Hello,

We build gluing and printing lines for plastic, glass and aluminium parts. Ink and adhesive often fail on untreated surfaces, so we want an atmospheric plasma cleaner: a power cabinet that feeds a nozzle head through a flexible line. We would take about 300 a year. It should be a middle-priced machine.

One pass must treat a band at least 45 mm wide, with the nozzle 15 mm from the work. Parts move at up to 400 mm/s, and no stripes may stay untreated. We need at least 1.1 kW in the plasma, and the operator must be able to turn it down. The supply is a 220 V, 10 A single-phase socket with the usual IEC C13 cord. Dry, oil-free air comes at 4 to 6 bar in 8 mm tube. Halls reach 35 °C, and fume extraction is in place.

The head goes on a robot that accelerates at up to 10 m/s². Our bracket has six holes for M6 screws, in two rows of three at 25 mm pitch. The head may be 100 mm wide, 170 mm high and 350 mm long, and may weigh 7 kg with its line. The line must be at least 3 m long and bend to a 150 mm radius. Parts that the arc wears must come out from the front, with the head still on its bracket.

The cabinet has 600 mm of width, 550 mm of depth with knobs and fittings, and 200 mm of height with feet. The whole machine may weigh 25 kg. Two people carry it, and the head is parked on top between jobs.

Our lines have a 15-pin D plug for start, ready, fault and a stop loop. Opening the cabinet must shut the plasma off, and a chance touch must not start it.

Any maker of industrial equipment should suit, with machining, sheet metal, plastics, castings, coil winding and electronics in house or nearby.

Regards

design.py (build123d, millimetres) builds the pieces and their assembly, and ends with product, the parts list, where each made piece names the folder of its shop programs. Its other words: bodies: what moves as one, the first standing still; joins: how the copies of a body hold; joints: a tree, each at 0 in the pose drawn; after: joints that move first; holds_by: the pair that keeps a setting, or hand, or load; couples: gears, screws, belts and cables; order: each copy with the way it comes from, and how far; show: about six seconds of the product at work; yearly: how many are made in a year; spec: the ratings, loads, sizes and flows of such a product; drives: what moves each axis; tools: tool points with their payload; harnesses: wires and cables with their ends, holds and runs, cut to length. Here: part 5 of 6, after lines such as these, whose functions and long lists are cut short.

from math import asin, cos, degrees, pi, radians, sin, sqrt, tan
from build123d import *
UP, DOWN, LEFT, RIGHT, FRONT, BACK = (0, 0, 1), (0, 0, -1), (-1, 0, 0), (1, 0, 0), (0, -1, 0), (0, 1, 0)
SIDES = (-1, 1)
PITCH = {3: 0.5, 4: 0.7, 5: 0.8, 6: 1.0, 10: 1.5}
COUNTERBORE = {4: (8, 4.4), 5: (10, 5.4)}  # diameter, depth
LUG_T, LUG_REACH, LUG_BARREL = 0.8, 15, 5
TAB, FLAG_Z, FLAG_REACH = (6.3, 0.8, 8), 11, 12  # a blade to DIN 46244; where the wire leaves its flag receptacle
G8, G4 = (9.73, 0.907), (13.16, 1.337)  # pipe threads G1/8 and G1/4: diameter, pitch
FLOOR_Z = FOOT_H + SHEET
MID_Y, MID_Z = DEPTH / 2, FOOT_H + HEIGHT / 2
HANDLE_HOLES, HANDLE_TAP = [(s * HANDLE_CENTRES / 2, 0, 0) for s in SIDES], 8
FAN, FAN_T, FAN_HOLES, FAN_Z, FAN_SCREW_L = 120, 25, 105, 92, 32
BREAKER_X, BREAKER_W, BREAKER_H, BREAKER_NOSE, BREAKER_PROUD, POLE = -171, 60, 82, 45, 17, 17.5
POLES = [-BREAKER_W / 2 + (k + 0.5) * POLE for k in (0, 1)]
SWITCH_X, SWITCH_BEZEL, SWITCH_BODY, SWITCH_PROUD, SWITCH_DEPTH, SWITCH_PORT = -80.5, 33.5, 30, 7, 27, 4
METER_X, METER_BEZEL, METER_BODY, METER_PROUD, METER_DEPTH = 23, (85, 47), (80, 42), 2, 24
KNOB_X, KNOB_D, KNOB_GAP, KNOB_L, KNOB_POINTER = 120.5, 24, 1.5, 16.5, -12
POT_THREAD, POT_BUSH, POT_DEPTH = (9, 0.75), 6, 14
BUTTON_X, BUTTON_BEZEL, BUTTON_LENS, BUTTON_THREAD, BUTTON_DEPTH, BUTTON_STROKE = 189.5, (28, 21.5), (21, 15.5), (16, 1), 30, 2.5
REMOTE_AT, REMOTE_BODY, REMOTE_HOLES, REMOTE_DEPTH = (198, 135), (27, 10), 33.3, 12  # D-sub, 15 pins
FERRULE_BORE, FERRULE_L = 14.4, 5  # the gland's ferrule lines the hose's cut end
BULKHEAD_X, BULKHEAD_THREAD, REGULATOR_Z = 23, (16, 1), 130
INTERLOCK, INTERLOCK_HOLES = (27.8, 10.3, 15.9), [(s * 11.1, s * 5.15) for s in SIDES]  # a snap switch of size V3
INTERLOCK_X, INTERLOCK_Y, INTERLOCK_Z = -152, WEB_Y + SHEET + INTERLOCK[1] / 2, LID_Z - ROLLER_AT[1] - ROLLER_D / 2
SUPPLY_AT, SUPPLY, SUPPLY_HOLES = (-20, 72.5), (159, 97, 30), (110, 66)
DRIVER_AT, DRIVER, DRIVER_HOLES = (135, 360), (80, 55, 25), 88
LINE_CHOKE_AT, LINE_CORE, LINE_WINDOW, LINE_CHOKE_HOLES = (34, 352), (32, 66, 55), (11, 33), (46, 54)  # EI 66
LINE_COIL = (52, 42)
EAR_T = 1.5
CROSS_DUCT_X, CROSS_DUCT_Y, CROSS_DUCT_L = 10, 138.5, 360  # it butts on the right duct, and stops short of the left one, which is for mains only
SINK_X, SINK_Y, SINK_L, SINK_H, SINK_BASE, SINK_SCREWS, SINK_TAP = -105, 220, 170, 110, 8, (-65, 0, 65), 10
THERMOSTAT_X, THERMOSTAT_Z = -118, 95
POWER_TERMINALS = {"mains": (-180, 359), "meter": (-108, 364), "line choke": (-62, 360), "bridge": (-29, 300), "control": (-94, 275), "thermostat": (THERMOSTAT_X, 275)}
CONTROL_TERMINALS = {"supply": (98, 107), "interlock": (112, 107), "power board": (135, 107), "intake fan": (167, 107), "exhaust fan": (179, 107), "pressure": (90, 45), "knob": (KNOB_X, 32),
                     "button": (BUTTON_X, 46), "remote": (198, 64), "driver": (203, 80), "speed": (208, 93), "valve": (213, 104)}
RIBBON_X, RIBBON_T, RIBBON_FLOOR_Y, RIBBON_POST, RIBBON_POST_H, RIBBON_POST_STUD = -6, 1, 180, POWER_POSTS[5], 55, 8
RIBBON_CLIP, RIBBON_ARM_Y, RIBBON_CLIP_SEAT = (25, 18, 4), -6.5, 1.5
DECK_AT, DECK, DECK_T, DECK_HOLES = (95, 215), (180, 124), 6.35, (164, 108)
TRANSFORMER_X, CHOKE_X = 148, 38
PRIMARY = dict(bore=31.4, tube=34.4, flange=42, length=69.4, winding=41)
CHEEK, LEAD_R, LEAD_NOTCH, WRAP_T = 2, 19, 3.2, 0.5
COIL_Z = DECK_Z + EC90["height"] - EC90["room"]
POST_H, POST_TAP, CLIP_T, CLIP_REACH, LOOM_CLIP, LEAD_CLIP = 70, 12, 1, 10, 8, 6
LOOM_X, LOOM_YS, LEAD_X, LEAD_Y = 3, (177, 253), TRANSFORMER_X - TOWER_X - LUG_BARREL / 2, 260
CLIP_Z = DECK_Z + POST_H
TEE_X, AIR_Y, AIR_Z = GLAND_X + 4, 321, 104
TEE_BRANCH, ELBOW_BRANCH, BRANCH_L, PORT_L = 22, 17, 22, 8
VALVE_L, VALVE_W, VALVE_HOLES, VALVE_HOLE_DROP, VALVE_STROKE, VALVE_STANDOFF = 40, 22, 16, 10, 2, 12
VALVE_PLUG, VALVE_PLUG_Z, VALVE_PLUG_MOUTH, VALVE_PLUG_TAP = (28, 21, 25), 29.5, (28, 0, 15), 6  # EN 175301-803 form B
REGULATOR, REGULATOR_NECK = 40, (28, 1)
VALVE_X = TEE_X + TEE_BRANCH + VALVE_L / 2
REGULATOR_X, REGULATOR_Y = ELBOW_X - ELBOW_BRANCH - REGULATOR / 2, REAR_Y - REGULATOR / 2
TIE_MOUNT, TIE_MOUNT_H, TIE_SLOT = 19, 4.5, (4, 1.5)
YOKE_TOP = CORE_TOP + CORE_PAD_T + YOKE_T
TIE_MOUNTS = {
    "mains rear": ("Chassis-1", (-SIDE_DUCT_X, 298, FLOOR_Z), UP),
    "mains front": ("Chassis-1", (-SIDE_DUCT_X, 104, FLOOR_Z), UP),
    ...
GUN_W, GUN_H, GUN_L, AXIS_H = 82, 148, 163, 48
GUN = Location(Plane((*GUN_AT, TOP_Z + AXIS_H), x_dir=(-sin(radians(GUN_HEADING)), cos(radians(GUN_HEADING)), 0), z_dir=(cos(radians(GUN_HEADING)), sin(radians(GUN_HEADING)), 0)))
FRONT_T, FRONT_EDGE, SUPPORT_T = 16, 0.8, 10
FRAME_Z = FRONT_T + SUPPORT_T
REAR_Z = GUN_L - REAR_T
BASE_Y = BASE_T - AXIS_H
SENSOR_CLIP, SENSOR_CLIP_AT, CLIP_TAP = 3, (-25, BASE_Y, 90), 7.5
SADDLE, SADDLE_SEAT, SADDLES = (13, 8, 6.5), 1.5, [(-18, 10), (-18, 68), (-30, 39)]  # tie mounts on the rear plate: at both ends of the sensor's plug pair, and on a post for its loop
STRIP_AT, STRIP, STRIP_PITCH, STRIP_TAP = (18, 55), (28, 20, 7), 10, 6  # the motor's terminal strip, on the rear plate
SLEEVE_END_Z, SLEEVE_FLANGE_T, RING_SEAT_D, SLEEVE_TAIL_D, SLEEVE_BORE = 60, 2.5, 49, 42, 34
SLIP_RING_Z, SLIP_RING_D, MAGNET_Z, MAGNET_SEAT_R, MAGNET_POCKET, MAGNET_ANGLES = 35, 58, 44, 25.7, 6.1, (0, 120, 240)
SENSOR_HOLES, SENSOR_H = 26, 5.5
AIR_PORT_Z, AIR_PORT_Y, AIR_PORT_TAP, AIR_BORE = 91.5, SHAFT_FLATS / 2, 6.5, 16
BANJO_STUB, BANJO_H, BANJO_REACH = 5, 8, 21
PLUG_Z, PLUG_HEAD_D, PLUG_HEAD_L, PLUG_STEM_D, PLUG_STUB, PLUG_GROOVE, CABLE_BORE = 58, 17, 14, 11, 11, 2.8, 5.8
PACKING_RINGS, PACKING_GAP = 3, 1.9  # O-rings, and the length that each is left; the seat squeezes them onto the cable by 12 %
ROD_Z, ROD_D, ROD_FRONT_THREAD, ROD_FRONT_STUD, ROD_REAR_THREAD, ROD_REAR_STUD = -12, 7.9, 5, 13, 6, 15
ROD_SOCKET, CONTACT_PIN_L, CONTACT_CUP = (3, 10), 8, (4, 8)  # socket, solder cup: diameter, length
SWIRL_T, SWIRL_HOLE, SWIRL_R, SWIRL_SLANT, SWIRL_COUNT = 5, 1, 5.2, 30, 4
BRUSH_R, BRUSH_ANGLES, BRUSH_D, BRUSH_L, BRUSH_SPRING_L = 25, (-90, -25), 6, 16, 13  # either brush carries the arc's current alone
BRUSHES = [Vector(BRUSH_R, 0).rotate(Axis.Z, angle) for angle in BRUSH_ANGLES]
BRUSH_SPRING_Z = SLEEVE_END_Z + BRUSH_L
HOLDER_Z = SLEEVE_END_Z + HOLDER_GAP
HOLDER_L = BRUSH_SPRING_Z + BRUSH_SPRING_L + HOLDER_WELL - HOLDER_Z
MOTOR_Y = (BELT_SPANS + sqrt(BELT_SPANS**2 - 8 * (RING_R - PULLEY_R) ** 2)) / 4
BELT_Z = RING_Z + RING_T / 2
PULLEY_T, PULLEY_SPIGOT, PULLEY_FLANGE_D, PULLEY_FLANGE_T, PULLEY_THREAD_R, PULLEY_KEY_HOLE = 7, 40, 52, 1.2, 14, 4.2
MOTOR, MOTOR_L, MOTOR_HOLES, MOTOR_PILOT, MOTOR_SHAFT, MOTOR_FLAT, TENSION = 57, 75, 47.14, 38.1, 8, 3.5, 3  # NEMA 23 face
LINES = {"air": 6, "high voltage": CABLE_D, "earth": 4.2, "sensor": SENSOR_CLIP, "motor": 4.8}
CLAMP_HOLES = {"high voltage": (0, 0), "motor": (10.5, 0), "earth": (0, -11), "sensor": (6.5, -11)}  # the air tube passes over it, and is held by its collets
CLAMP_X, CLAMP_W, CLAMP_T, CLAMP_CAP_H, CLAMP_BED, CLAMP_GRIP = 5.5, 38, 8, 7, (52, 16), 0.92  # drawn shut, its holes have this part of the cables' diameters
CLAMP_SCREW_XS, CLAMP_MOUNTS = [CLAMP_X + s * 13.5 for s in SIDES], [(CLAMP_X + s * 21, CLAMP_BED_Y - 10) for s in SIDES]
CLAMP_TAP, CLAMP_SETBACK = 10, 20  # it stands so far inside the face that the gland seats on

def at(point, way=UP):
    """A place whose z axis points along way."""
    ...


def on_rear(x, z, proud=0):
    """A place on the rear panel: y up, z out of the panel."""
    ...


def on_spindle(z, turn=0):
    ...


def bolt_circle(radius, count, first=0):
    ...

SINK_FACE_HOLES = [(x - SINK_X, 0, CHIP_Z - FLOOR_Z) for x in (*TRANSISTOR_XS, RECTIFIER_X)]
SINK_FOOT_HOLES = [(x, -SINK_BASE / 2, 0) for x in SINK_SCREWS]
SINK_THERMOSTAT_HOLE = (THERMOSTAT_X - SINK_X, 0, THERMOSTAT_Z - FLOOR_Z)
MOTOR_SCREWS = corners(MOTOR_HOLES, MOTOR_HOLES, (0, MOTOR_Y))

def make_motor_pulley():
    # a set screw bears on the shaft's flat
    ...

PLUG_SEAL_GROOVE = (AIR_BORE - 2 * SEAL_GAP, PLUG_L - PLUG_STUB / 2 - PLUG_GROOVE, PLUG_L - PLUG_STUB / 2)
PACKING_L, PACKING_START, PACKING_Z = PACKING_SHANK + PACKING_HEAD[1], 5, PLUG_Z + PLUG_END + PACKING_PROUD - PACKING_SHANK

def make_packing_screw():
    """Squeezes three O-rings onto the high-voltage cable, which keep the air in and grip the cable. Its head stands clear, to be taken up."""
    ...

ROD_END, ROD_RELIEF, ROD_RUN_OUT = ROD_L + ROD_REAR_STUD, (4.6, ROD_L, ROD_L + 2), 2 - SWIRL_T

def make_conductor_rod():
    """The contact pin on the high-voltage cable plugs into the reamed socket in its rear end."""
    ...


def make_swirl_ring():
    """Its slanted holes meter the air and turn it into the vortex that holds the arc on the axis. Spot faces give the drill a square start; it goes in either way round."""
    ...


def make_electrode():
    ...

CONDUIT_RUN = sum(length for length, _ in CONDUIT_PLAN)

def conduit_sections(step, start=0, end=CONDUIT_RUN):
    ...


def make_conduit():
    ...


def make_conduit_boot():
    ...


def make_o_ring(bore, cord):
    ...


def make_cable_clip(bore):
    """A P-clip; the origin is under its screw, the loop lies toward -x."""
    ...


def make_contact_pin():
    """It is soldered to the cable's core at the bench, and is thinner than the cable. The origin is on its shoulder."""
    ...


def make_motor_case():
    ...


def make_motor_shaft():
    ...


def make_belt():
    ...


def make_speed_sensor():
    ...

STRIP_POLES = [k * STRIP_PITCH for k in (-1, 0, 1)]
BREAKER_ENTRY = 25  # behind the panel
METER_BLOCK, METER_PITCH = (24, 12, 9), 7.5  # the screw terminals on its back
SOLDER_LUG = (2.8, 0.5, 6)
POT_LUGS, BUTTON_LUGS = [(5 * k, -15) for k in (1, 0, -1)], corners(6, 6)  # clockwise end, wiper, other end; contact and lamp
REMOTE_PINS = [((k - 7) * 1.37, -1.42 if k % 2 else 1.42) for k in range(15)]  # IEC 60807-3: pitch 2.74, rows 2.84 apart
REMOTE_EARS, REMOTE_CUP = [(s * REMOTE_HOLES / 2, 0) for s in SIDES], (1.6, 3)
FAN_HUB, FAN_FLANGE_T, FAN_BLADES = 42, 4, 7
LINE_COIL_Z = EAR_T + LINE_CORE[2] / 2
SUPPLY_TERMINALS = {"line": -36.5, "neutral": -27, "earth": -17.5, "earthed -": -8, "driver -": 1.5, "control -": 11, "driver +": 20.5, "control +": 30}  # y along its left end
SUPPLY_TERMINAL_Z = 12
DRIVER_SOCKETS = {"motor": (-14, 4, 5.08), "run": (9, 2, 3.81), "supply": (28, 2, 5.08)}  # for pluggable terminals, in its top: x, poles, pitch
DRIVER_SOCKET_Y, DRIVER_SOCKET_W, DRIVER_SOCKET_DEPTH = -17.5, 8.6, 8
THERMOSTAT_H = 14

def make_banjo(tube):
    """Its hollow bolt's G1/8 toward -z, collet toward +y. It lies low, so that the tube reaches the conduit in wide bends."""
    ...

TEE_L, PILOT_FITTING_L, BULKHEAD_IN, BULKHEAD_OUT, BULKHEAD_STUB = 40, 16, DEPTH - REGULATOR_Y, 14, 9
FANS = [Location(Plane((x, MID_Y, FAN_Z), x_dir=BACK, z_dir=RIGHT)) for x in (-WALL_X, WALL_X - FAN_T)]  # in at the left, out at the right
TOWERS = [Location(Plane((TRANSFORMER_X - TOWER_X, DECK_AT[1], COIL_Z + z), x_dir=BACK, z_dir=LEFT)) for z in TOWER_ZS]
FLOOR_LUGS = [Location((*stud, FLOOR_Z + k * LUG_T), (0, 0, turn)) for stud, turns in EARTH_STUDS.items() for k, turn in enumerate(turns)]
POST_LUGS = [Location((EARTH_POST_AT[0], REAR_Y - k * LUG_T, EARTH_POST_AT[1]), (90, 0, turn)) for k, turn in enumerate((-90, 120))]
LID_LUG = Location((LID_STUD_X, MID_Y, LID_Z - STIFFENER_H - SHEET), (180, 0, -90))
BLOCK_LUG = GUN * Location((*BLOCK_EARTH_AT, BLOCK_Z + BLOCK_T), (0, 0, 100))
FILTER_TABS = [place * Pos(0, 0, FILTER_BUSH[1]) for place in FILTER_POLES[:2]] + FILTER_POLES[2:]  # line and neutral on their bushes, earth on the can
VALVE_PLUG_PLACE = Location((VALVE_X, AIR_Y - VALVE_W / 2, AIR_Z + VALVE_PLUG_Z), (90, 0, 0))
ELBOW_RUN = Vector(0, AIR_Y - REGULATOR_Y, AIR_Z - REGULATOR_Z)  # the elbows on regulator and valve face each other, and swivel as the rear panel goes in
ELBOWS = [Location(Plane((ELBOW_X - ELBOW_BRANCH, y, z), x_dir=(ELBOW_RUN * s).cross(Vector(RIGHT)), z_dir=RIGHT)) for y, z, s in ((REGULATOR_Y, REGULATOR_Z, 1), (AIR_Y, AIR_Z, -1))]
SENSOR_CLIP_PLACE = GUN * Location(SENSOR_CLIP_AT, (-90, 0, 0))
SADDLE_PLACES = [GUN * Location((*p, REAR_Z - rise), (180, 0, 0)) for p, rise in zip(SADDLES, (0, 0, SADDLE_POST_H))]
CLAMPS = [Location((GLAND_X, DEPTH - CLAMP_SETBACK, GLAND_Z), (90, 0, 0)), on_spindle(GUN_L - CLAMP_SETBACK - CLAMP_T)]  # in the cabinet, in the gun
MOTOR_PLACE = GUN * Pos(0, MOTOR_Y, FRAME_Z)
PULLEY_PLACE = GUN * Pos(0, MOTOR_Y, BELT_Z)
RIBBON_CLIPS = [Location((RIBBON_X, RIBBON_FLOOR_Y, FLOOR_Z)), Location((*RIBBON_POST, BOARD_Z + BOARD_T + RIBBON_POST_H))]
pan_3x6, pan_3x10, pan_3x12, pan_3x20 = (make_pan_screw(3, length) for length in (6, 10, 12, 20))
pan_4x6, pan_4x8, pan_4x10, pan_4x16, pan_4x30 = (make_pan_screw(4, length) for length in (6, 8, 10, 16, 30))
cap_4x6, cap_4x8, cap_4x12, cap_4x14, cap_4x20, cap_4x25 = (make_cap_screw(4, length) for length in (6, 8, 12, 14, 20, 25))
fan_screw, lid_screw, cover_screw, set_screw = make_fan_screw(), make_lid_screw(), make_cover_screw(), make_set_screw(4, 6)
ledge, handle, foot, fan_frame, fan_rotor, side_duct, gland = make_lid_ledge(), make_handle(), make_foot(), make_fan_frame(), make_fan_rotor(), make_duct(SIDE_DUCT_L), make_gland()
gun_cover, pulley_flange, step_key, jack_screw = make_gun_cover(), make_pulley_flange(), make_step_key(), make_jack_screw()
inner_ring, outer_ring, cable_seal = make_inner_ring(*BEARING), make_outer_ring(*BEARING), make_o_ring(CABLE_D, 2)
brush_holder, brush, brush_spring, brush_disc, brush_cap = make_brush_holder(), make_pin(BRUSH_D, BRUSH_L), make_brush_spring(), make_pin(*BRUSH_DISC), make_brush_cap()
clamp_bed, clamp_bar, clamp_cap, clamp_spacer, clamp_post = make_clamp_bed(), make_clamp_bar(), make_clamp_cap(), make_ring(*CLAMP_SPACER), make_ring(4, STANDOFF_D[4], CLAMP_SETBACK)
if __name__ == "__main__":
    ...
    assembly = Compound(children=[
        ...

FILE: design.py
        on_spindle(PLUG_Z + PLUG_SEAL_GROOVE[1] + PLUG_GROOVE / 2) * make_o_ring(12.5, 2),  # Plug seal-1
        *[on_spindle(PACKING_Z - (PACKING_RINGS - k - 0.5) * PACKING_GAP) * cable_seal for k in range(PACKING_RINGS)],  # Cable seal
        on_spindle(ROD_Z + ROD_END) * make_contact_pin(),  # Contact pin-1
        on_spindle(PACKING_Z) * make_packing_screw(),  # Packing screw-1
        on_spindle(ROD_Z) * make_conductor_rod(),  # Conductor rod-1
        on_spindle(ROD_Z - SWIRL_T) * make_swirl_ring(),  # Swirl ring-1
        on_spindle(ROD_Z - SWIRL_T) * Rot(180, 0, 0) * make_electrode(),  # Electrode-1
        GUN * Location((0, AIR_PORT_Y, AIR_PORT_Z), (-90, 0, 180)) * make_banjo(6),  # Air banjo-1
        *[on_spindle(HOLDER_Z) * Pos(p) * brush_holder for p in BRUSHES],  # Brush holder
        *[on_spindle(SLEEVE_END_Z) * Pos(p) * brush for p in BRUSHES],  # Earthing brush
        *[on_spindle(BRUSH_SPRING_Z) * Pos(p) * brush_spring for p in BRUSHES],  # Brush spring
        *[on_spindle(BRUSH_SPRING_Z + BRUSH_SPRING_L) * Pos(p) * brush_disc for p in BRUSHES],  # Brush disc
        *[on_spindle(HOLDER_Z + HOLDER_L) * Pos(p) * brush_cap for p in BRUSHES],  # Brush cap
        GUN * Location((0, BASE_Y, MAGNET_Z), (-90, 0, 0)) * make_speed_sensor(),  # Speed sensor-1
        *[GUN * at((s * SENSOR_HOLES / 2, BASE_Y + EAR_T, MAGNET_Z), BACK) * pan_3x6 for s in SIDES],  # Sensor screw
        SENSOR_CLIP_PLACE * make_cable_clip(SENSOR_CLIP),  # Sensor clip-1
        SENSOR_CLIP_PLACE * Pos(0, 0, 2 * CLIP_T) * pan_4x8,  # Sensor clip screw-1

        MOTOR_PLACE * make_motor_case(),  # Motor case-1
        MOTOR_PLACE * make_motor_shaft(),  # Motor shaft-1
        *[GUN * at((*p, FRONT_T + COUNTERBORE[4][1]), DOWN) * cap_4x12 for p in MOTOR_SCREWS],  # Motor screw
        PULLEY_PLACE * make_motor_pulley(),  # Motor pulley-1
        *[PULLEY_PLACE * at((0, 0, s * PULLEY_T / 2), (0, 0, s)) * pulley_flange for s in SIDES],  # Pulley flange
        PULLEY_PLACE * at((0, MOTOR_FLAT + 6, 0), BACK) * set_screw,  # Pulley screw-1
        on_spindle(BELT_Z) * make_belt(),  # Belt-1

        on_spindle(GUN_L) * gland,  # Conduit gland-2
        Location() * make_conduit(),  # Conduit-1
        Location() * make_conduit_boot(),  # Conduit boot-1
        *[CLAMPS[0] * Pos(*p, -CLAMP_SETBACK) * clamp_post for p in CLAMP_MOUNTS],  # Clamp standoff
        *[CLAMPS[0] * Pos(*p, CLAMP_T) * cap_4x20 for p in CLAMP_MOUNTS],  # Panel bed screw
        *[CLAMPS[1] * Pos(*p, CLAMP_T) * clamp_spacer for p in CLAMP_MOUNTS],  # Clamp spacer
        *[CLAMPS[1] * at(p, DOWN) * cap_4x25 for p in CLAMP_MOUNTS],  # Gun bed screw
        *[place * clamp_bed for place in CLAMPS],  # Clamp bed
        *[place * clamp_bar for place in CLAMPS],  # Clamp bar
        *[place * clamp_cap for place in CLAMPS],  # Clamp cap
        *[place * at((x, CLAMP_CAP_H, CLAMP_T / 2), BACK) * cap_4x25 for place in CLAMPS for x in CLAMP_SCREW_XS],  # Clamp screw
    ])


# ======== Wiring and air lines

def in_gun(x, y, z):
    return (GUN * Pos(x, y, z)).position


def gun_way(x, y, z):
    return tuple(in_gun(x, y, z) - GUN.position)

FORE, AFT = gun_way(0, 0, -1), gun_way(0, 0, 1)
MOUNT_COPIES = {name: f"Tie mount-{k}" for k, name in enumerate(TIE_MOUNTS, 1)}
BOARD_SOCKETS = {"Control board-1": ["supply", "interlock", "remote", "power board", "intake fan", "exhaust fan", "valve", "driver", "button", "speed", "pressure", "knob"],
                 "Power board-1": ["control", "mains", "meter", "line choke", "bridge", "thermostat"]}  # from J1 on


def harness(name, after, ends, runs, **more):
    return {"name": name, "after": after, "ends": ends, "runs": runs, **more}


def run(*via, duct=None, **how):
    """Ends and holds in turn, each with the free length to the next and the points that the fitter leads it by."""
    return {"via": list(via), **({"in": duct} if duct else {}), **how}


def dressed(*via, **how):
    return run(*via, dressed=True, **how)


def cable(kind, d, start, finish, *cores):
    return {"kind": kind, "d": d, "from": start, "to": finish, **({"cores": list(cores)} if cores else {})}


def terminal(on, by, point, out, **more):
    return {"on": on, "by": by, "at": point, "out": out, **more}


def terminals(on, by, pins, out, **more):
    """Single ends that one bundle serves."""
    return terminal(on, by, sum(map(Vector, pins.values()), Vector()) / len(pins), out, pins=pins, **more)


def board_plug(name, **more):
    return next({"board": board, "ref": f"J{names.index(name) + 1}", **more} for board, names in BOARD_SOCKETS.items() if name in names)


def driver_plug(name, **more):
    x, poles, pitch = DRIVER_SOCKETS[name]
    return terminal("Motor driver-1", f"pluggable {pitch} {poles}", (DRIVER_AT[0] + x, DRIVER_PLUG_Y, FLOOR_Z + DRIVER[2]), UP, row=RIGHT, **more)


def ring_lug(copy, on, place, size=4, **more):
    return terminal(on, f"ring M{size}", (place * Pos(LUG_REACH, 0, LUG_BARREL / 2)).position, place.x_axis.direction, drawn=copy, row=place.z_axis.direction, after=copy) | more


def filter_flag(k):
    return terminal(f"Filter tab-{k}", "flag", (FILTER_TABS[k - 1] * Pos(FLAG_REACH, 0, FLAG_Z)).position, DOWN, drawn=f"Flag receptacle-{k}", after=f"Flag receptacle-{k}")


def breaker_clamps(way):
    pins = {name: Vector(BREAKER_X + x, BREAKER_ENTRY, MID_Z) + Vector(way) * BREAKER_H / 2 for name, x in zip("LN", POLES)}
    return terminals("Breaker-1", "ferrule", pins, way, after="Breaker-1")


def supply_clamps(**names):
    pins = {pin: (SUPPLY_AT[0] - SUPPLY[0] / 2, SUPPLY_AT[1] + SUPPLY_TERMINALS[name], SUPPLY_Z) for pin, name in names.items()}
    return terminals("Auxiliary supply-1", "ferrule", pins, LEFT)


def strip_clamps(side, **more):
    pins = {name: in_gun(STRIP_AT[0] + x, STRIP_AT[1] + side * STRIP[1] / 2, REAR_Z - STRIP[2] / 2) for name, x in zip(PHASES, STRIP_POLES)}
    return terminals("Terminal strip-1", "ferrule", pins, (0, 0, side), **more)


def solder_lugs(on, x, depth, lugs):
    return terminals(on, "solder", {str(k): (x + u, depth + SOLDER_LUG[2], MID_Z + v) for k, (u, v) in enumerate(lugs, 1)}, BACK, after=on)


def coil_lead(on, x):
    """It is varnished into the notch of the bobbin's cheek."""
    return terminal(on, "lead", (x, DECK_AT[1], COIL_Z + PRIMARY["length"]), UP)


def sheath_end(point, along):
    return {"by": "strip", "at": point, "along": along}


def breakout(point, along):
    return {"at": point, "along": along}


def clip(copy, point, along, **more):
    return {"by": copy, "at": point, "along": along, **more}


def cable_tie(name, d, along, **more):
    """Round a bundle of the diameter d, on a tie mount."""
    _, point, way = TIE_MOUNTS[name]
    return {"tie": MOUNT_COPIES[name], "at": Vector(point) + Vector(way) * (TIE_MOUNT_H + d / 2), "along": along, **more}


def saddle_tie(k):
    return {"tie": f"Tie saddle-{k}", "at": (SADDLE_PLACES[k - 1] * Pos(0, 0, SADDLE[2] + LINES["sensor"] / 2)).position, "along": UP, "after": GUN_WIRED}


def strain_reliefs(name):
    """A line's hole in the clamp of the cabinet, and in that of the gun."""
    hole = Pos(*CLAMP_HOLES[name], CLAMP_T / 2)
    return {f"{name} panel": clip("Clamp bar-1", (CLAMPS[0] * hole).position, BACK, after="Clamp screw-1"), f"{name} gun": clip("Clamp bar-2", (CLAMPS[1] * hole).position, FORE, after=GUN_WIRED)}


def ribbon_hold(k):
    return clip(f"Ribbon clip-{k}", (RIBBON_CLIPS[k - 1] * Pos(0, RIBBON_ARM_Y, RIBBON_CLIP[2] + RIBBON_T / 2)).position, BACK, row=RIGHT)


def in_elbow(place, depth):
    return (place * Pos(0, BRANCH_L - depth, ELBOW_BRANCH)).position


def fan_harness(name, k, *runs, **more):
    ends = {"fan": terminal(f"Fan frame-{k}", "lead", (FANS[k - 1] * Pos(-FAN / 2, 0, FAN_T - FAN_FLANGE_T / 2)).position, FRONT), "board": board_plug(name.lower())}
    return harness(name, DUCTS_IN, ends, list(runs), wires=[["+24V", "fan.1", "board.1", "AWG24 red", 0.17], ["FANS", "fan.2", "board.2", "AWG24 black", 0.17]], **more)


def earth_harness(name, after, mm2, start, finish, *via, amps=0, **more):
    return harness(name, after, {"from": start, "to": finish}, [run("from", *via, "to")], wires=[["PE", "from.1", "to.1", f"{mm2} mm2 flex green-yellow", amps]], **more)


DUCTS_IN, REAR_ON, GUN_WIRED = "Cross duct-1", "Rear screw-1", "Clamp screw-3"  # the steps after which most is wired
SUPPLY_Z, DUCT_Z, DRIVER_PLUG_Y = FLOOR_Z + SUPPLY_TERMINAL_Z, FLOOR_Z + 8, DRIVER_AT[1] + DRIVER_SOCKET_Y
LOOM_Z, LEAD_Z = (CLIP_Z + CLIP_T + bore / 2 for bore in (LOOM_CLIP, LEAD_CLIP))
LINK_Z, RIBBON_LOW, RIBBON_HIGH = YOKE_TOP + TIE_MOUNT_H + 1.5, FLOOR_Z + 3.5, ribbon_hold(2)["at"].Z
RIBBON_FROM, RIBBON_TO, RIBBON_Z = CONTROL_TERMINALS["power board"][0], POWER_TERMINALS["control"][0], 40.5  # where it leaves its two plugs
SENSOR_LANE, SENSOR_PLUG = (SENSOR_CLIP_AT[0] - CLIP_REACH, BASE_Y + CLIP_T + SENSOR_CLIP / 2), (saddle_tie(1)["at"] + saddle_tie(2)["at"]) / 2
ROPE = conduit_sections(30, FERRULE_L + 3, CONDUIT_RUN - FERRULE_L - 3)  # the lines part just inside each gland
PHASES, PHASE_AMPS, ARC_AMPS = {"U": "yellow", "V": "red", "W": "black"}, 4, 0.65
SPEED_CORES = [[net, str(k), str(k), colour, amps] for k, (net, colour, amps) in enumerate([("+24V", "brown", 0.02), ("SPEED", "black", 0.01), ("GND", "blue", 0.01), ("GND", "screen", 0)], 1)]
MOTOR_CORES = [[net, net, net, colour, PHASE_AMPS] for net, colour in PHASES.items()]
# The remote port, in the order of the board's poles: net, pin of the DB15, colour, amps
REMOTE_WIRES = [("LID", 1, "violet", 0.35), ("SAFE", 9, "violet", 0.35), ("START_A", 2, "white", 0.01), ("START_K", 10, "grey", 0.01), ("READY_C", 3, "yellow", 0.01), ("FAULT_C", 11, "orange", 0.01),
                ("COMMON", 4, "pink", 0.02), ("LEVEL", 6, "white", 0.01), ("GND", 14, "black", 0.1), ("+24V", 8, "red", 0.1)]
REMOTE_CUPS = {str(1 + k // 2 + 8 * (k % 2)): (on_rear(*REMOTE_AT, -REMOTE_DEPTH - REMOTE_CUP[1]) * Pos(p)).position for k, p in enumerate(REMOTE_PINS[::-1])}

# Mains, 220 V 10 A (9.4 A at 1,300 W in the arc, the 24 V included): inlet with its filter, leakage breaker; then the auxiliary supply, and the power
#   board with fuse, line choke, relays and rectifier (310 V DC idle, 275 V loaded). When the relays drop, the link is dumped to 60 V in 4 s.
# 25 kHz: bridge, choke, primary (13 A); secondary (10 kV to strike, 2 kV 0.65 A burning), silicone cable, rod, electrode, arc,
#   nozzle, barrel, nose, sleeve, slip ring, two brushes, their pigtails, discs and holders, block, 4 mm2 earth lead, floor stud, and back to the secondary.
# 24 V 6.5 A from the auxiliary supply, its minus earthed: motor driver (4.8 A) and control board (0.8 A, fused at 2 A). The driver's three phases run
#   through the conduit to the terminal strip in the gun, which takes the motor's leads.
# The relays' coils and the modulator's release are fed through lid interlock, the remote port's stop loop, start button and the sink's thermostat.
#   The start relay's contact bridges the button, and its coil lies behind the thermostat, so that each of the others drops it until the next push.
# The control board drives both fans, the valve, the driver's start input and the power board. It reads that chain, the knob,
#   the pressure switch, the speed sensor and both currents. Each of these has the harness of its name.
# Mains lies in the left duct, 24 V and signals in the other two; 25 kHz and high voltage are held clear of both. Single brown and blue wires are mains only.
HARNESSES = [
    # Under the breaker a twin ferrule takes the two wires of each pole
    harness("Mains", "Flag receptacle-1",
            {"line": filter_flag(1), "neutral": filter_flag(2), "in": breaker_clamps(UP), "out": breaker_clamps(DOWN), "supply": supply_clamps(L="line", N="neutral"),
             "board": board_plug("mains", keyed="coding key on pole 1")},
            [run("line", 85, (-199, 332, 55), (-204, 316, 31), "rear"), run("neutral", 85, (-211, 332, 55), (-206, 316, 31), "rear"),
             run("board", 115, (-184, 355, 74), (-194, 342, 64), (-197, 328, 40), (-203, 312, 29), "rear"),
             run("rear", 194, "front", duct="Side duct-1"),
             run("front", 120, (-212, 80, 32), (-238, 66, 70), "wall", 118, (-236, 60, 144), (-205, 38, 162), (-186, 27, 158), "in"),
             run("front", 105, (-198, 60, 27), (-186, 30, 31), "out"), run("out", 100, (-176, 26, 33), (-140, 38, 30), "supply")],
            holds={"rear": cable_tie("mains rear", 8.8, FRONT), "front": cable_tie("mains front", 8.8, FRONT), "wall": cable_tie("mains wall", 6.2, UP)},
            wires=[["L_IN", "line.1", "in.L", "2.5 mm2 flex brown", 9.4], ["N_IN", "neutral.1", "in.N", "2.5 mm2 flex blue", 9.4],
                   ["L", "out.L", "board.1", "2.5 mm2 flex brown", 8.9], ["N", "out.N", "board.2", "2.5 mm2 flex blue", 8.9],
                   ["L", "out.L", "supply.L", "2.5 mm2 flex brown", 1.2], ["N", "out.N", "supply.N", "2.5 mm2 flex blue", 1.2]]),
    harness("Line choke", "Board screw-1",
            {"coil": terminal("Line choke coil-1", "lead", (LINE_CHOKE_AT[0] - LINE_COIL[0] / 2, LINE_CHOKE_AT[1], FLOOR_Z + LINE_COIL_Z + 12), LEFT, row=BACK, pitch=6),
             "board": board_plug("line choke", keyed="coding key on pole 2")},
            [run("coil", 95, (-20, 354, 66), (-50, 359, 77), "board", cover="twisted")],
            wires=[["L_FUSED", "coil.1", "board.1", "1.5 mm2 silicone brown", 8.9], ["L_CHOKED", "coil.2", "board.2", "1.5 mm2 silicone brown", 8.9]]),
    harness("Meter and pilot tube", REAR_ON,
            {"board": board_plug("meter"), "meter": terminal("Power meter-1", "ferrule", (METER_X, METER_DEPTH + METER_BLOCK[2], MID_Z), BACK, row=RIGHT, pitch=METER_PITCH),
             "tee": terminal("Tee-1", "fitting", (VALVE_X - VALVE_L / 2 - TEE_L, AIR_Y, AIR_Z), LEFT),
             "switch": terminal("Pilot fitting-1", "fitting", (SWITCH_X, SWITCH_DEPTH + PILOT_FITTING_L, MID_Z + SWITCH_PORT), BACK)},
            [run("board", 80, (-105, 372, 90), "left", 57, "right", 149, (-1, 372, 107), (0, 300, LOOM_Z), "rear", cover="twisted"), run("tee", 115, (27, 313, 106), (6, 286, LOOM_Z), "rear"),
             run("rear", 77, "front"), run("front", 146, (14, 110, 103), "meter", cover="twisted"), run("front", 172, (-10, 135, 108), (-68, 80, 103), "switch")],
            holds={name: clip(f"Loom clip-{k}", (LOOM_X, y, LOOM_Z), FRONT, after="Clip screw-1") for k, (name, y) in enumerate(zip(("front", "rear"), LOOM_YS), 1)}
            | {name: cable_tie(f"meter {name}", 6.2, RIGHT) for name in ("left", "right")},
            wires=[["L_FUSED", "board.1", "meter.1", "1.5 mm2 flex brown", 0.01], ["N_METERED", "board.2", "meter.2", "1.5 mm2 flex grey", 0.01], ["N", "board.3", "meter.3", "1.5 mm2 flex blue", 0.01]],
            cables=[cable("PU hose 4x2.5", 4, "tee", "switch")]),

    # Earth: the coat is masked under each lug
    earth_harness("Inlet earth", "Flag receptacle-3", 2.5, filter_flag(3), ring_lug("Earth lug-1", "Earth stud-1", FLOOR_LUGS[0]), 100, (-205, 345, 68), (-205, 366, 42), (-205, 360, 24)),
    earth_harness("Post earth", "Earth lug-2", 4, ring_lug("Post lug-1", "Earth post-1", POST_LUGS[0], 5, after="Post nut-1"), ring_lug("Earth lug-2", "Earth stud-2", FLOOR_LUGS[1]), 65, (-222, 384, 36), (-227, 365, 24)),
    earth_harness("Lid earth", REAR_ON, 2.5, ring_lug("Post lug-2", "Earth post-1", POST_LUGS[1], 5, after="Post nut-1"), ring_lug("Earth lug-7", "Earth stud-5", LID_LUG),
                  100, (-236, 380, 100), (-241, 362, 134), "wall", 220, (-228, 305, 142), (-185, 312, 145), (-145, 296, 150), (-158, 255, 154),
                  holds={"wall": cable_tie("lid wall", 3.7, FRONT)}),  # its loop lets the lid stand beside the cabinet
    earth_harness("Supply earth", "Earth lug-5", 2.5, ring_lug("Earth lug-5", "Earth stud-4", FLOOR_LUGS[4]), supply_clamps(**{"1": "earth"}), 36),
    earth_harness("Minus earth", "Earth lug-6", 2.5, ring_lug("Earth lug-6", "Earth stud-4", FLOOR_LUGS[5]), supply_clamps(**{"1": "earthed -"}), 35),
    earth_harness("Secondary earth", "Earth lug-3", 4, ring_lug("Coil lug-1", "Coil terminal-1", TOWERS[0]), ring_lug("Earth lug-3", "Earth stud-3", FLOOR_LUGS[2]),
                  100, (94, 260, 46), (78, 286, 32), amps=ARC_AMPS),

    # The coils' own litz leads in PTFE sleeving; the two that join choke and primary are tinned and crimped in a butt splice
    harness("Bridge", "Deck screw-1",
            {"board": board_plug("bridge", amps=16, keyed="coding keys on both poles", fitted_in_place=True),
             "choke": coil_lead("Choke winding-1", CHOKE_X + LEAD_R), "primary": coil_lead("Primary winding-1", TRANSFORMER_X - LEAD_R)},
            [run("board", 148, (-27, 294, 100), (-12, 266, 130), (14, 247, 138), "yoke", cover="twisted"),
             run("yoke", 70, (56, 240, 138), (57, 219, 131), "choke"), run("yoke", 130, (90, 240, 142), (124, 222, 139), "primary")],
            holds={"yoke": cable_tie("bridge yoke", 4.4, RIGHT)},
            wires=[["OUT_B", "board.2", "choke.1", "2.5 mm2 PTFE orange", 13], ["OUT_A", "board.1", "primary.1", "2.5 mm2 PTFE orange", 13]]),
    harness("Coil link", "Cable post screw-1",
            {"choke": coil_lead("Choke winding-1", CHOKE_X - LEAD_R), "primary": coil_lead("Primary winding-1", TRANSFORMER_X + LEAD_R),
             "splice": {"by": "splice", "at": (CHOKE_X + 30, DECK_AT[1], LINK_Z), "along": RIGHT}},
            [run("choke", 44, (CHOKE_X - LEAD_R + 2, DECK_AT[1], LINK_Z - 3), "left", 31, "splice"), run("splice", 83, "right", 44, (TRANSFORMER_X + LEAD_R - 2, DECK_AT[1], LINK_Z - 3), "primary")],
            holds={"left": cable_tie("choke yoke", 2.6, RIGHT), "right": cable_tie("primary yoke", 2.6, RIGHT)},
            wires=[["TANK", "choke.1", "splice.1", "2.5 mm2 PTFE orange", 13], ["TANK", "splice.1", "primary.1", "2.5 mm2 PTFE orange", 13]]),

    harness("Ribbon", DUCTS_IN, {"control": board_plug("power board", exit=BACK), "power": board_plug("control", exit=FRONT)},
            [dressed("control", 221, (RIBBON_FROM, 120, RIBBON_Z), (RIBBON_FROM, 120, RIBBON_LOW), (RIBBON_FROM, CROSS_DUCT_Y, RIBBON_LOW), (RIBBON_X, CROSS_DUCT_Y, RIBBON_LOW), "floor", duct="Cross duct-1"),
             dressed("floor", 104, (RIBBON_X, 200, FLOOR_Z + 4.5), (RIBBON_X, 206, RIBBON_HIGH), "post"),
             dressed("post", 187, (RIBBON_POST[0], 246, RIBBON_HIGH), (RIBBON_TO, 246, RIBBON_HIGH), (RIBBON_TO, 262, RIBBON_HIGH), (RIBBON_TO, 262, RIBBON_Z), "power")],
            holds={"floor": ribbon_hold(1), "post": ribbon_hold(2)}, cables=[{"kind": "ribbon 14-way AWG26", "from": "control", "to": "power", "amps": 0.1}]),
    harness("24 V", DUCTS_IN,
            {"feed": supply_clamps(P="control +", M="control -"), "motor feed": supply_clamps(P="driver +", M="driver -"), "board": board_plug("supply"), "start": board_plug("driver"),
             "driver": driver_plug("supply"), "run": driver_plug("run")},
            [run("feed", 38, (-120, 97, 31), "join"), run("motor feed", 50, (-122, 88, 31), "join"),
             dressed("join", 210, (-125, 139, DUCT_Z + 1), "fork", duct="Cross duct-1"),
             dressed("fork", 90, (85, 139, 30), (85, 121, 42), (85, 120, 64), (98, 107, 64), "board"),
             dressed("fork", 155, (180, 141, DUCT_Z), (199, 141, DUCT_Z), "corner", duct="Cross duct-1"),
             dressed("start", 104, (203, 80, 52), (199, 112, 50), (199, 135, 34), "corner"),
             run("corner", 140, "floor", duct="Side duct-2"),
             run("floor", 105, (194, 326, 42), (180, 340, 72), (167, 342, 72), "driver"), run("floor", 125, (194, 324, 44), (175, 332, 78), (150, 340, 74), "run")],
            holds={"join": breakout((-125, 116, 30), BACK), "fork": breakout((65, 139, DUCT_Z + 1), RIGHT), "corner": breakout((198, 165, DUCT_Z - 2), BACK), "floor": cable_tie("driver floor", 5, BACK)},
            wires=[["+24V>SUPPLY", "feed.P", "board.1", "1 mm2 flex red", 0.8], ["GND", "feed.M", "board.2", "1 mm2 flex black", 0.8],
                   ["+24V", "motor feed.P", "driver.1", "1 mm2 flex red", 4.8], ["GND", "motor feed.M", "driver.2", "1 mm2 flex black", 4.8],
                   ["ARMED", "start.1", "run.1", "AWG24 yellow", 0.01], ["RUN", "start.2", "run.2", "AWG24 white", 0.01]]),
    fan_harness("Intake fan", 1, dressed("fan", 492, (-225, 122, FAN_Z), (-190, 135, 72), (-176, 146, 34), (-150, 146, DUCT_Z - 2), (140, 146, DUCT_Z), (165, 144, 36), (165, 120, 52), (167, 107, 52), "board",
                                         duct="Cross duct-1", cover="twisted")),
    fan_harness("Exhaust fan", 2, run("fan", 27, "wall", 110, (234, 96, 90), (200, 102, 80), (181, 107, 62), "board", cover="twisted"), holds={"wall": cable_tie("fan wall", 2.4, FRONT)}),
    harness("Lid interlock", DUCTS_IN,
            {"switch": terminal("Lid interlock-1", "lead", (INTERLOCK_X, INTERLOCK_Y, INTERLOCK_Z - INTERLOCK[2] / 2), DOWN, row=RIGHT), "board": board_plug("interlock")},
            [run("switch", 50, "bracket", 105, (-153, 68, 70), (-155, 90, 32), "floor", cover="twisted"),
             dressed("floor", 335, (-155, 131, DUCT_Z - 2), (-125, 131, 35), (-90, 131, DUCT_Z - 2), (60, 131, DUCT_Z - 1), (105, 131, DUCT_Z), (105, 121, 34), (109, 118, 53), (112, 107, 53), "board",
                     duct="Cross duct-1", cover="twisted")],
            holds={"bracket": cable_tie("interlock bracket", 2.6, DOWN), "floor": cable_tie("interlock floor", 2.6, BACK)},
            wires=[["+24V", "switch.1", "board.3", "AWG22 violet", 0.35], ["LID", "switch.2", "board.4", "AWG22 violet", 0.35]]),
    harness("Thermostat", "Power board-1",
            {"switch": terminal("Thermostat-1", "lead", (THERMOSTAT_X, SINK_Y + THERMOSTAT_H, THERMOSTAT_Z), BACK, row=RIGHT), "board": board_plug("thermostat")},
            [run("switch", 90, (THERMOSTAT_X, 268, 86), "board", cover="white sleeve")],
            wires=[["ARMED", "switch.1", "board.1", "AWG22 silicone white", 0.06], ["COOL", "switch.2", "board.2", "AWG22 silicone white", 0.06]]),
    harness("Valve", DUCTS_IN,
            {"valve": terminal("Valve body-1", "screw", (VALVE_PLUG_PLACE * Pos(VALVE_PLUG_MOUTH)).position, RIGHT, drawn="Valve plug-1", after="Valve plug-1"),
             "sheath": sheath_end((213, 120, 50), FRONT), "board": board_plug("valve")},
            [run("valve", 307, (190, 299, 122), (207, 312, 75), (212, 295, 40), (213, 250, DUCT_Z - 2), (213, 180, DUCT_Z - 2), (213, 140, 45), "sheath", duct="Side duct-2"), run("sheath", 22, "board")],
            cables=[cable("2x0.25 cable", 4.2, "valve", "sheath", ["SAFE", "1", "1", "red", 0.21], ["VALVE", "2", "2", "black", 0.21])],
            wires=[["SAFE", "sheath.1", "board.2", "0.25 mm2 red", 0.21], ["VALVE", "sheath.2", "board.4", "0.25 mm2 black", 0.21]]),
    harness("Pressure switch", "Board screw-1",
            {"switch": terminal("Pressure switch-1", "lead", (SWITCH_X, SWITCH_DEPTH, MID_Z - 9), BACK), "board": board_plug("pressure")},
            [run("switch", 100, (-77, 46, 80), (-66, 42, 64), (-60, 18, 63), "left", 108, "right", 80, (91, 18, 67), (91, 40, 66), "board")],
            holds={"left": cable_tie("pressure left", 3.5, RIGHT), "right": cable_tie("pressure right", 3.5, RIGHT)},
            cables=[cable("3x0.14 cable", 3.5, "switch", "board", ["+24V", "1", "1", "brown", 0.05], ["AIR", "2", "2", "black", 0.01], ["GND", "3", "3", "blue", 0.04])]),
    harness("Knob", "Board screw-1", {"lugs": solder_lugs("Potentiometer-1", KNOB_X, POT_DEPTH, POT_LUGS), "board": board_plug("knob")},
            [run("lugs", 65, (KNOB_X, 40, 74), "board", cover="twisted")],
            wires=[[net, f"lugs.{k}", f"board.{k}", f"AWG24 {colour}", 0.001] for k, (net, colour) in enumerate([("+5V", "red"), ("KNOB", "white"), ("GND", "black")], 1)]),
    harness("Start button", "Board screw-1", {"lugs": solder_lugs("Start switch-1", BUTTON_X, BUTTON_DEPTH, BUTTON_LUGS), "board": board_plug("button")},
            [run("lugs", 80, (BUTTON_X, 55, 86), "board", cover="twisted")],
            wires=[[net, f"lugs.{k}", f"board.{k}", f"AWG24 {colour}", 0.07] for k, (net, colour) in enumerate([("SAFE", "violet"), ("ARMED", "yellow"), ("+24V", "red"), ("LAMP", "grey")], 1)]),
    harness("Remote port", REAR_ON,
            {"cups": terminals("Remote socket-1", "solder", {str(pin): REMOTE_CUPS[str(pin)] for _, pin, _, _ in REMOTE_WIRES}, FRONT, after="Remote socket-1"), "board": board_plug("remote")},
            [run("cups", 80, (198, 358, 128), (198, 368, 110), "panel", 95, (198, 384, 45), (200, 365, 28), "floor", cover="braid"),
             dressed("floor", 310, (209, 315, DUCT_Z), (206, 280, DUCT_Z - 2), (206, 165, DUCT_Z - 2), (205, 128, 48), (194, 100, 60), (198, 64, 62), "board", duct="Side duct-2")],
            holds={"panel": cable_tie("remote panel", 6, DOWN), "floor": cable_tie("remote floor", 6, FRONT)},
            wires=[[net, f"board.{k}", f"cups.{pin}", f"AWG24 {colour}", amps] for k, (net, pin, colour, amps) in enumerate(REMOTE_WIRES, 1)]),

    harness("Inlet tube", "Air inlet nut-1",
            {"inlet": terminal("Air inlet-1", "fitting", (BULKHEAD_X + BRANCH_L, REGULATOR_Y, REGULATOR_Z), RIGHT),
             "regulator": terminal("Regulator fitting-1", "fitting", (REGULATOR_X - REGULATOR / 2 - BRANCH_L, REGULATOR_Y, REGULATOR_Z), LEFT)},
            [run("inlet", 43, "regulator")], cables=[cable("PU hose 8x5", 8, "inlet", "regulator")]),
    harness("Valve tube", "@rear",
            {name: terminal(f"Inlet elbow-{k}", "fitting", in_elbow(place, 0), place.y_axis.direction) for k, (name, place) in enumerate(zip(("regulator", "valve"), ELBOWS), 1)},
            [run("regulator", ELBOW_RUN.length - 2 * BRANCH_L, "valve")], cables=[cable("PU hose 8x5", 8, "regulator", "valve")]),

    # The lines are drawn into the conduit at the bench, and then get their lugs, pin and plugs.
    # Both screens are earthed in the cabinet only, so that no arc current returns by them; the motor cable's is cut back in the gun, under a shrink sleeve.
    harness("Gun lines", REAR_ON,
            {"tee": terminal("Tee-1", "fitting", (TEE_X, AIR_Y + BRANCH_L, AIR_Z), BACK),
             "banjo": terminal("Air banjo-1", "fitting", in_gun(0, AIR_PORT_Y + BANJO_H, AIR_PORT_Z + BANJO_REACH), AFT, after=GUN_WIRED),
             "tower": ring_lug("Coil lug-2", "Coil terminal-2", TOWERS[1], fitted_in_place=True),
             "rod": terminal("Conductor rod-1", "solder", in_gun(0, 0, ROD_Z + ROD_END + CONTACT_CUP[1]), AFT, drawn="Contact pin-1", after="Contact pin-1"),
             "stud": ring_lug("Earth lug-4", "Earth stud-3", FLOOR_LUGS[3], fitted_in_place=True), "block": ring_lug("Earth lug-8", "Shaft block-1", BLOCK_LUG, fitted_in_place=True),
             "driver": driver_plug("motor", fitted_in_place=True), "strip": strip_clamps(-1, after=GUN_WIRED),
             "driver sheath": sheath_end((CLAMPS[0] * Pos(*CLAMP_HOLES["motor"], CLAMP_T + 16)).position, BACK), "strip sheath": sheath_end((CLAMPS[1] * Pos(*CLAMP_HOLES["motor"], -7)).position, FORE),
             "board": board_plug("speed", fitted_in_place=True),
             "sensor": {"by": "JST SM 4", "at": SENSOR_PLUG, "out": UP, "row": gun_way(1, 0, 0), "mates": "Speed sensor.plug", "fitted_in_place": True, "after": GUN_WIRED}},
            [run("tee", 74, (86, 372, 96), "panel gland"),
             run("tower", 30, "post", 135, (90, 281, 105), (71, 303, 91), (74, 335, 83), "high voltage panel", 40, "panel gland"),
             run("stud", 105, (62, 316, 26), (78, 336, 50), "earth panel", 42, "panel gland"),
             run("driver", 60, (117, 339, 74), (103, 339, 83), "driver sheath"), run("driver sheath", 20, "motor panel", 42, "panel gland"),
             run("board", 275, (208, 93, 70), (207, 175, 33), (204, 240, 33), (200, 282, 50), (185, 303, 60), "bracket", duct="Side duct-2"),
             run("bracket", 125, (110, 309, 64), (92, 335, 69), "sensor panel", 43, "panel gland"),
             run("panel gland", 3480, *[plane.origin for plane in ROPE[-2:0:-1]], "gun gland", duct="Conduit-1"),
             run("gun gland", 73, in_gun(0, 12, 141), "banjo"),
             run("gun gland", 40, "high voltage gun", 58, "rod"),
             run("gun gland", 42, "earth gun", 95, in_gun(-12, -11, 123), in_gun(-23, 2, 120), in_gun(-25, 17, 107), in_gun(-26, 15, 91), "block"),
             run("gun gland", 42, "motor gun", 11, "strip sheath"), run("strip sheath", 60, in_gun(17, 7, 121), in_gun(20, 18, 128), in_gun(18, 27, 146), "strip"),
             run("gun gland", 43, "sensor gun", 116, in_gun(-5, -20, 117), in_gun(-26, -16, 112), in_gun(-33, 10, 112), "loop", 98, in_gun(-30, 68, 113), in_gun(-24, 87, 129), "saddle", 17, "sensor")],
            holds={"post": clip("Lead clip-1", (LEAD_X, LEAD_Y, LEAD_Z), BACK, after="Clip screw-3"), "bracket": cable_tie("speed bracket", LINES["sensor"], LEFT), "loop": saddle_tie(3), "saddle": saddle_tie(2),
                   "panel gland": breakout(ROPE[-1].origin, BACK), "gun gland": breakout(ROPE[0].origin, FORE), **{key: hold for name in CLAMP_HOLES for key, hold in strain_reliefs(name).items()}},
            wires=[["PE", "stud.1", "block.1", "4 mm2 flex green-yellow", ARC_AMPS], ["SCREEN", "driver.4", "driver sheath.S", "0.5 mm2 PTFE grey", 0],
                   *[[net, f"driver.{k}", f"driver sheath.{net}", f"0.75 mm2 PTFE {colour}", PHASE_AMPS] for k, (net, colour) in enumerate(PHASES.items(), 1)],
                   *[[net, f"strip sheath.{net}", f"strip.{net}", f"0.75 mm2 PTFE {colour}", PHASE_AMPS] for net, colour in PHASES.items()]],
            cables=[cable("PU hose 6x4", LINES["air"], "tee", "banjo"),
                    cable("1x0.75 red silicone high-voltage cable 20 kV", LINES["high voltage"], "tower", "rod", ["HV", "1", "1", "red", ARC_AMPS]),
                    cable("3x0.75 screened PTFE robot cable", LINES["motor"], "driver sheath", "strip sheath", *MOTOR_CORES, ["SCREEN", "S", "S", "screen", 0]),
                    cable("3x0.14 screened PTFE robot cable", LINES["sensor"], "board", "sensor", *SPEED_CORES)]),
    harness("Motor", GUN_WIRED,
            {"motor": terminals("Motor case-1", "lead", {net: in_gun(3 * (k - 1), MOTOR_Y + 18, FRAME_Z + MOTOR_L) for k, net in enumerate(PHASES)}, AFT), "strip": strip_clamps(1)},
            [run("motor", 62, in_gun(8, 88, 125), in_gun(17, 86, 145), "strip", cover="sleeve")],
            wires=[[net, f"motor.{net}", f"strip.{net}", f"AWG20 silicone {colour}", PHASE_AMPS] for net, colour in PHASES.items()]),

    harness("Speed sensor", GUN_WIRED,
            {"sensor": terminal("Speed sensor-1", "lead", in_gun(-8, BASE_Y + 3.5, MAGNET_Z - 4.5), gun_way(-1, 0, 0)),
             "plug": {"by": "JST SM 4", "at": SENSOR_PLUG, "out": DOWN, "row": gun_way(1, 0, 0), "mates": "Gun lines.sensor"}},
            [run("sensor", 70, in_gun(-30, SENSOR_LANE[1], 44), in_gun(-35.5, SENSOR_LANE[1], 64), "clip", 90, in_gun(-34, -32, 120), in_gun(-26, -16, 141), "saddle", 17, "plug")],
            holds={"clip": clip("Sensor clip-1", in_gun(*SENSOR_LANE, SENSOR_CLIP_AT[2]), AFT, after="Sensor clip screw-1"), "saddle": saddle_tie(1)},
            cables=[cable("3x0.14 screened PTFE cable", LINES["sensor"], "sensor", "plug", *SPEED_CORES)]),
    # Each pigtail lies coiled in its spring, with the slack for 5 of wear
    *[harness(f"Brush pigtail {k}", f"Brush disc-{k}",
              {"brush": terminal(f"Earthing brush-{k}", "lead", in_gun(p.X, p.Y, BRUSH_SPRING_Z), AFT), "disc": terminal(f"Brush disc-{k}", "solder", in_gun(p.X, p.Y, BRUSH_SPRING_Z + BRUSH_SPRING_L), FORE)},
              [run("brush", 16, *[in_gun(p.X + q.X, p.Y + q.Y, BRUSH_SPRING_Z + 2.5 + 1.2 * n) for n, q in enumerate(bolt_circle(1.6, 6))], "disc")],
              wires=[["PE", "brush.1", "disc.1", "AWG24 PTFE white", ARC_AMPS]]) for k, p in enumerate(BRUSHES, 1)],
]


# ======== Parts list

def made(name, material, finish, *threads):
    return {name: {"folder": name.lower().replace(" ", "_"), "material": material, "finish": finish, **({"threads": sum(threads, [])} if threads else {})}}


def unit(what, material, finish, grams, *threads):
    return {"bought": what, "material": material, "finish": finish, "grams": grams, **({"threads": sum(threads, [])} if threads else {})}


def thread(male, size, points, way, length):
    d, pitch = size if isinstance(size, tuple) else (size, PITCH[size])
    return [{"male": male, "d": d, "pitch": pitch, "from": tuple(Vector(p)), "to": tuple(Vector(p) + Vector(way) * length)} for p in points]


def tapped(size, points, way, length):
    return thread(False, size, points, way, length)


def inside(size, start, end):
    return thread(False, size, [(0, 0, start)], UP, end - start)


def outside(size, start, end):
    return thread(True, size, [(0, 0, start)], UP, end - start)


def ports(half):
    return tapped(G4, [(-half, 0, 0)], RIGHT, PORT_L + 2) + tapped(G4, [(half, 0, 0)], LEFT, PORT_L + 2)


def edge_threads(taps):
    return [hole for points, way, size, depth in taps for hole in tapped(size, points, way, depth)]


POWDER, ANODISED, ALUMINIUM, STAINLESS, SHAFT_STEEL = "#26252d paint", "#d4d4d8 anodised aluminium", "aluminium 6061-T6", "stainless steel 304", "stainless steel 420"
BREAKER_UNIT = "leakage circuit breaker (RCBO) 2P C10 30 mA 230 V, with toggle switch"
SWITCH_UNIT = "digital pressure switch 0 to 1 MPa 24 V 1 W, 30 x 30, M5 port"
METER_UNIT = "backlit AC power meter 230 V 1 W, 85 x 47"
POT_UNIT = "potentiometer 10k, 24 mm, 300 degrees"
KNOB_UNIT = "control knob 24 x 16.5 with aluminium face, bore 6"
BUTTON_UNIT = "lit momentary push button switch 16 mm 24 V with flip guard"
FILTER_UNIT = "mains inlet IEC 60320 C14 with filter in a steel can, 250 V 10 A, 2 x 0.8 mH"
LINE_CHOKE_UNIT = "line choke 3 mH 10 A 250 V, EI 66 x 32, with flying leads, 8 W lost"
FAN_UNIT = "fan with brushless motor 120 x 25 24 V 4 W 2400 rpm"
MOTOR_UNIT = "brushless motor 57 x 75 24 V 92 W 4000 rpm 0.22 N m"
VALVE_UNIT = "solenoid valve 2/2 normally closed G1/4 24 V 5 W"
REGULATOR_UNIT = "air pressure regulator G1/4 0.05 to 0.4 MPa for panel mounting"
STANDARD_PARTS = {
    "CLINCH M3": ["Lid nut", "Rear nut"], "CLINCH M4": ["Foot nut", "Floor nut", "Strap nut"],
    "STANDOFF M3x10": ["Board standoff"], "STANDOFF M4x10": ["Deck standoff"], "STANDOFF M4x12": ["Valve standoff"], "STANDOFF M4x20": ["Clamp standoff"], "STUD M4x12": ["Earth stud", "Rear stud"],
    "ISO7045 M3x6": ["Rear screw", "Supply screw", "Board screw", "Sensor screw", "Saddle screw", "Loop plug screw"], "ISO7045 M3x10": ["Socket screw", "Ribbon clip screw"],
    "ISO7045 M3x12": ["Chip screw", "Strip screw"], "ISO7045 M3x20": ["Interlock screw"],
    "ISO7045 M4x6": ["Bracket screw", "Unit screw", "Strap screw"], "ISO7045 M4x8": ["Handle screw", "Sensor clip screw"], "ISO7045 M4x10": ["Sink screw", "Clip screw"],
    "ISO7045 M4x16": ["Foot screw", "Deck screw", "Cable post screw"], "ISO7045 M4x30": ["Valve screw"], "ISO7045 M3x30": ["Valve plug screw"],
    "ISO10642 M3x8": ["Lid screw", "Ring screw"], "ISO7380 M4x8": ["Cover screw"],
    "ISO4762 M3x12": ["Plug screw"], "ISO4762 M4x6": ["Coil screw"], "ISO4762 M4x8": ["Earth screw"], "ISO4762 M4x12": ["Rail screw", "Motor screw"],
    "ISO4762 M4x14": ["Nose screw"], "ISO4762 M4x20": ["Front screw", "Panel bed screw"], "ISO4762 M4x25": ["Gun bed screw", "Clamp screw"],
    "ISO4762 M5x16": ["Frame screw", "Block screw"], "ISO4762 M5x20": ["Cap screw"], "ISO4017 M5x20": ["Earth post"],
    "ISO4026 M3x6": ["Knob screw"], "ISO4026 M4x6": ["Slip ring screw", "Pulley screw"],
    "ISO4032 M3": ["Socket nut"], "ISO4032 M4": ["Fan nut", "Earth nut"], "ISO4032 M5": ["Post nut"], "ISO10511 M3": ["Interlock nut"], "ISO10511 M4": ["Deck nut", "Yoke nut", "Rear stud nut"],
    "ISO7089 M3": ["Interlock washer"], "ISO7089 M4": ["Foot washer"], "ISO7089 M5": ["Post washer"],
    "ROD M4x116": ["Transformer tie"], "ISO2338 4x12": ["Frame dowel", "Block dowel"], "MAGNET 6x3": ["Speed magnet"],
    "BEARING 6805": ["Front bearing inner ring", "Front bearing outer ring", "Rear bearing inner ring", "Rear bearing outer ring"],
}
O_RINGS = {"Ceramic seal": "16x2", "Plug seal": "12.5x2", "Cable seal": "5.5x2", "Nose seal": "44x1.5"}
PIECES = {
    **made("Chassis", "steel DC01", POWDER),
    **made("Front panel", "steel DC01", POWDER),
    **made("Rear panel", "steel DC01", POWDER),
    **made("Lid ledge", "steel DC01", POWDER),
    **made("Lid", "steel DC01", POWDER),
    **made("Lid stiffener", "steel DC01", POWDER),
    **made("Handle", ALUMINIUM, "aluminium", tapped(4, HANDLE_HOLES, BACK, HANDLE_TAP)),
    **made("Rating plate", "aluminium 5052-H32", "#9fb0c4 anodised aluminium"),
    **made("Rail bracket", "galvanised steel DX51D", "zinc steel"),
    **made("Air bracket", "galvanised steel DX51D", "zinc steel"),
    **made("Heat sink", "aluminium 6063-T6", "aluminium", tapped(3, SINK_FACE_HOLES, FRONT, SINK_BASE), tapped(4, [SINK_THERMOSTAT_HOLE], FRONT, SINK_BASE), tapped(4, SINK_FOOT_HOLES, UP, SINK_TAP)),
    **made("Power board", "FR4", "green plastic"),
    **made("Control board", "FR4", "green plastic"),
    **made("Coil deck", "G10 laminate", "#c9c27a plastic"),
    **made("Transformer yoke", "G10 laminate", "#c9c27a plastic"),
    **made("Core pad", "rubber EPDM", "black rubber"),
    **made("Primary bobbin", "phenolic laminate", "#6b3f22 plastic"),
    **made("Secondary bobbin", "phenolic laminate", "#6b3f22 plastic"),
    **made("Choke bobbin", "phenolic laminate", "#6b3f22 plastic"),
    **made("Primary winding", "copper winding", "copper"),
    **made("Secondary section", "copper winding", "copper"),
    **made("Choke winding", "copper winding", "copper"),
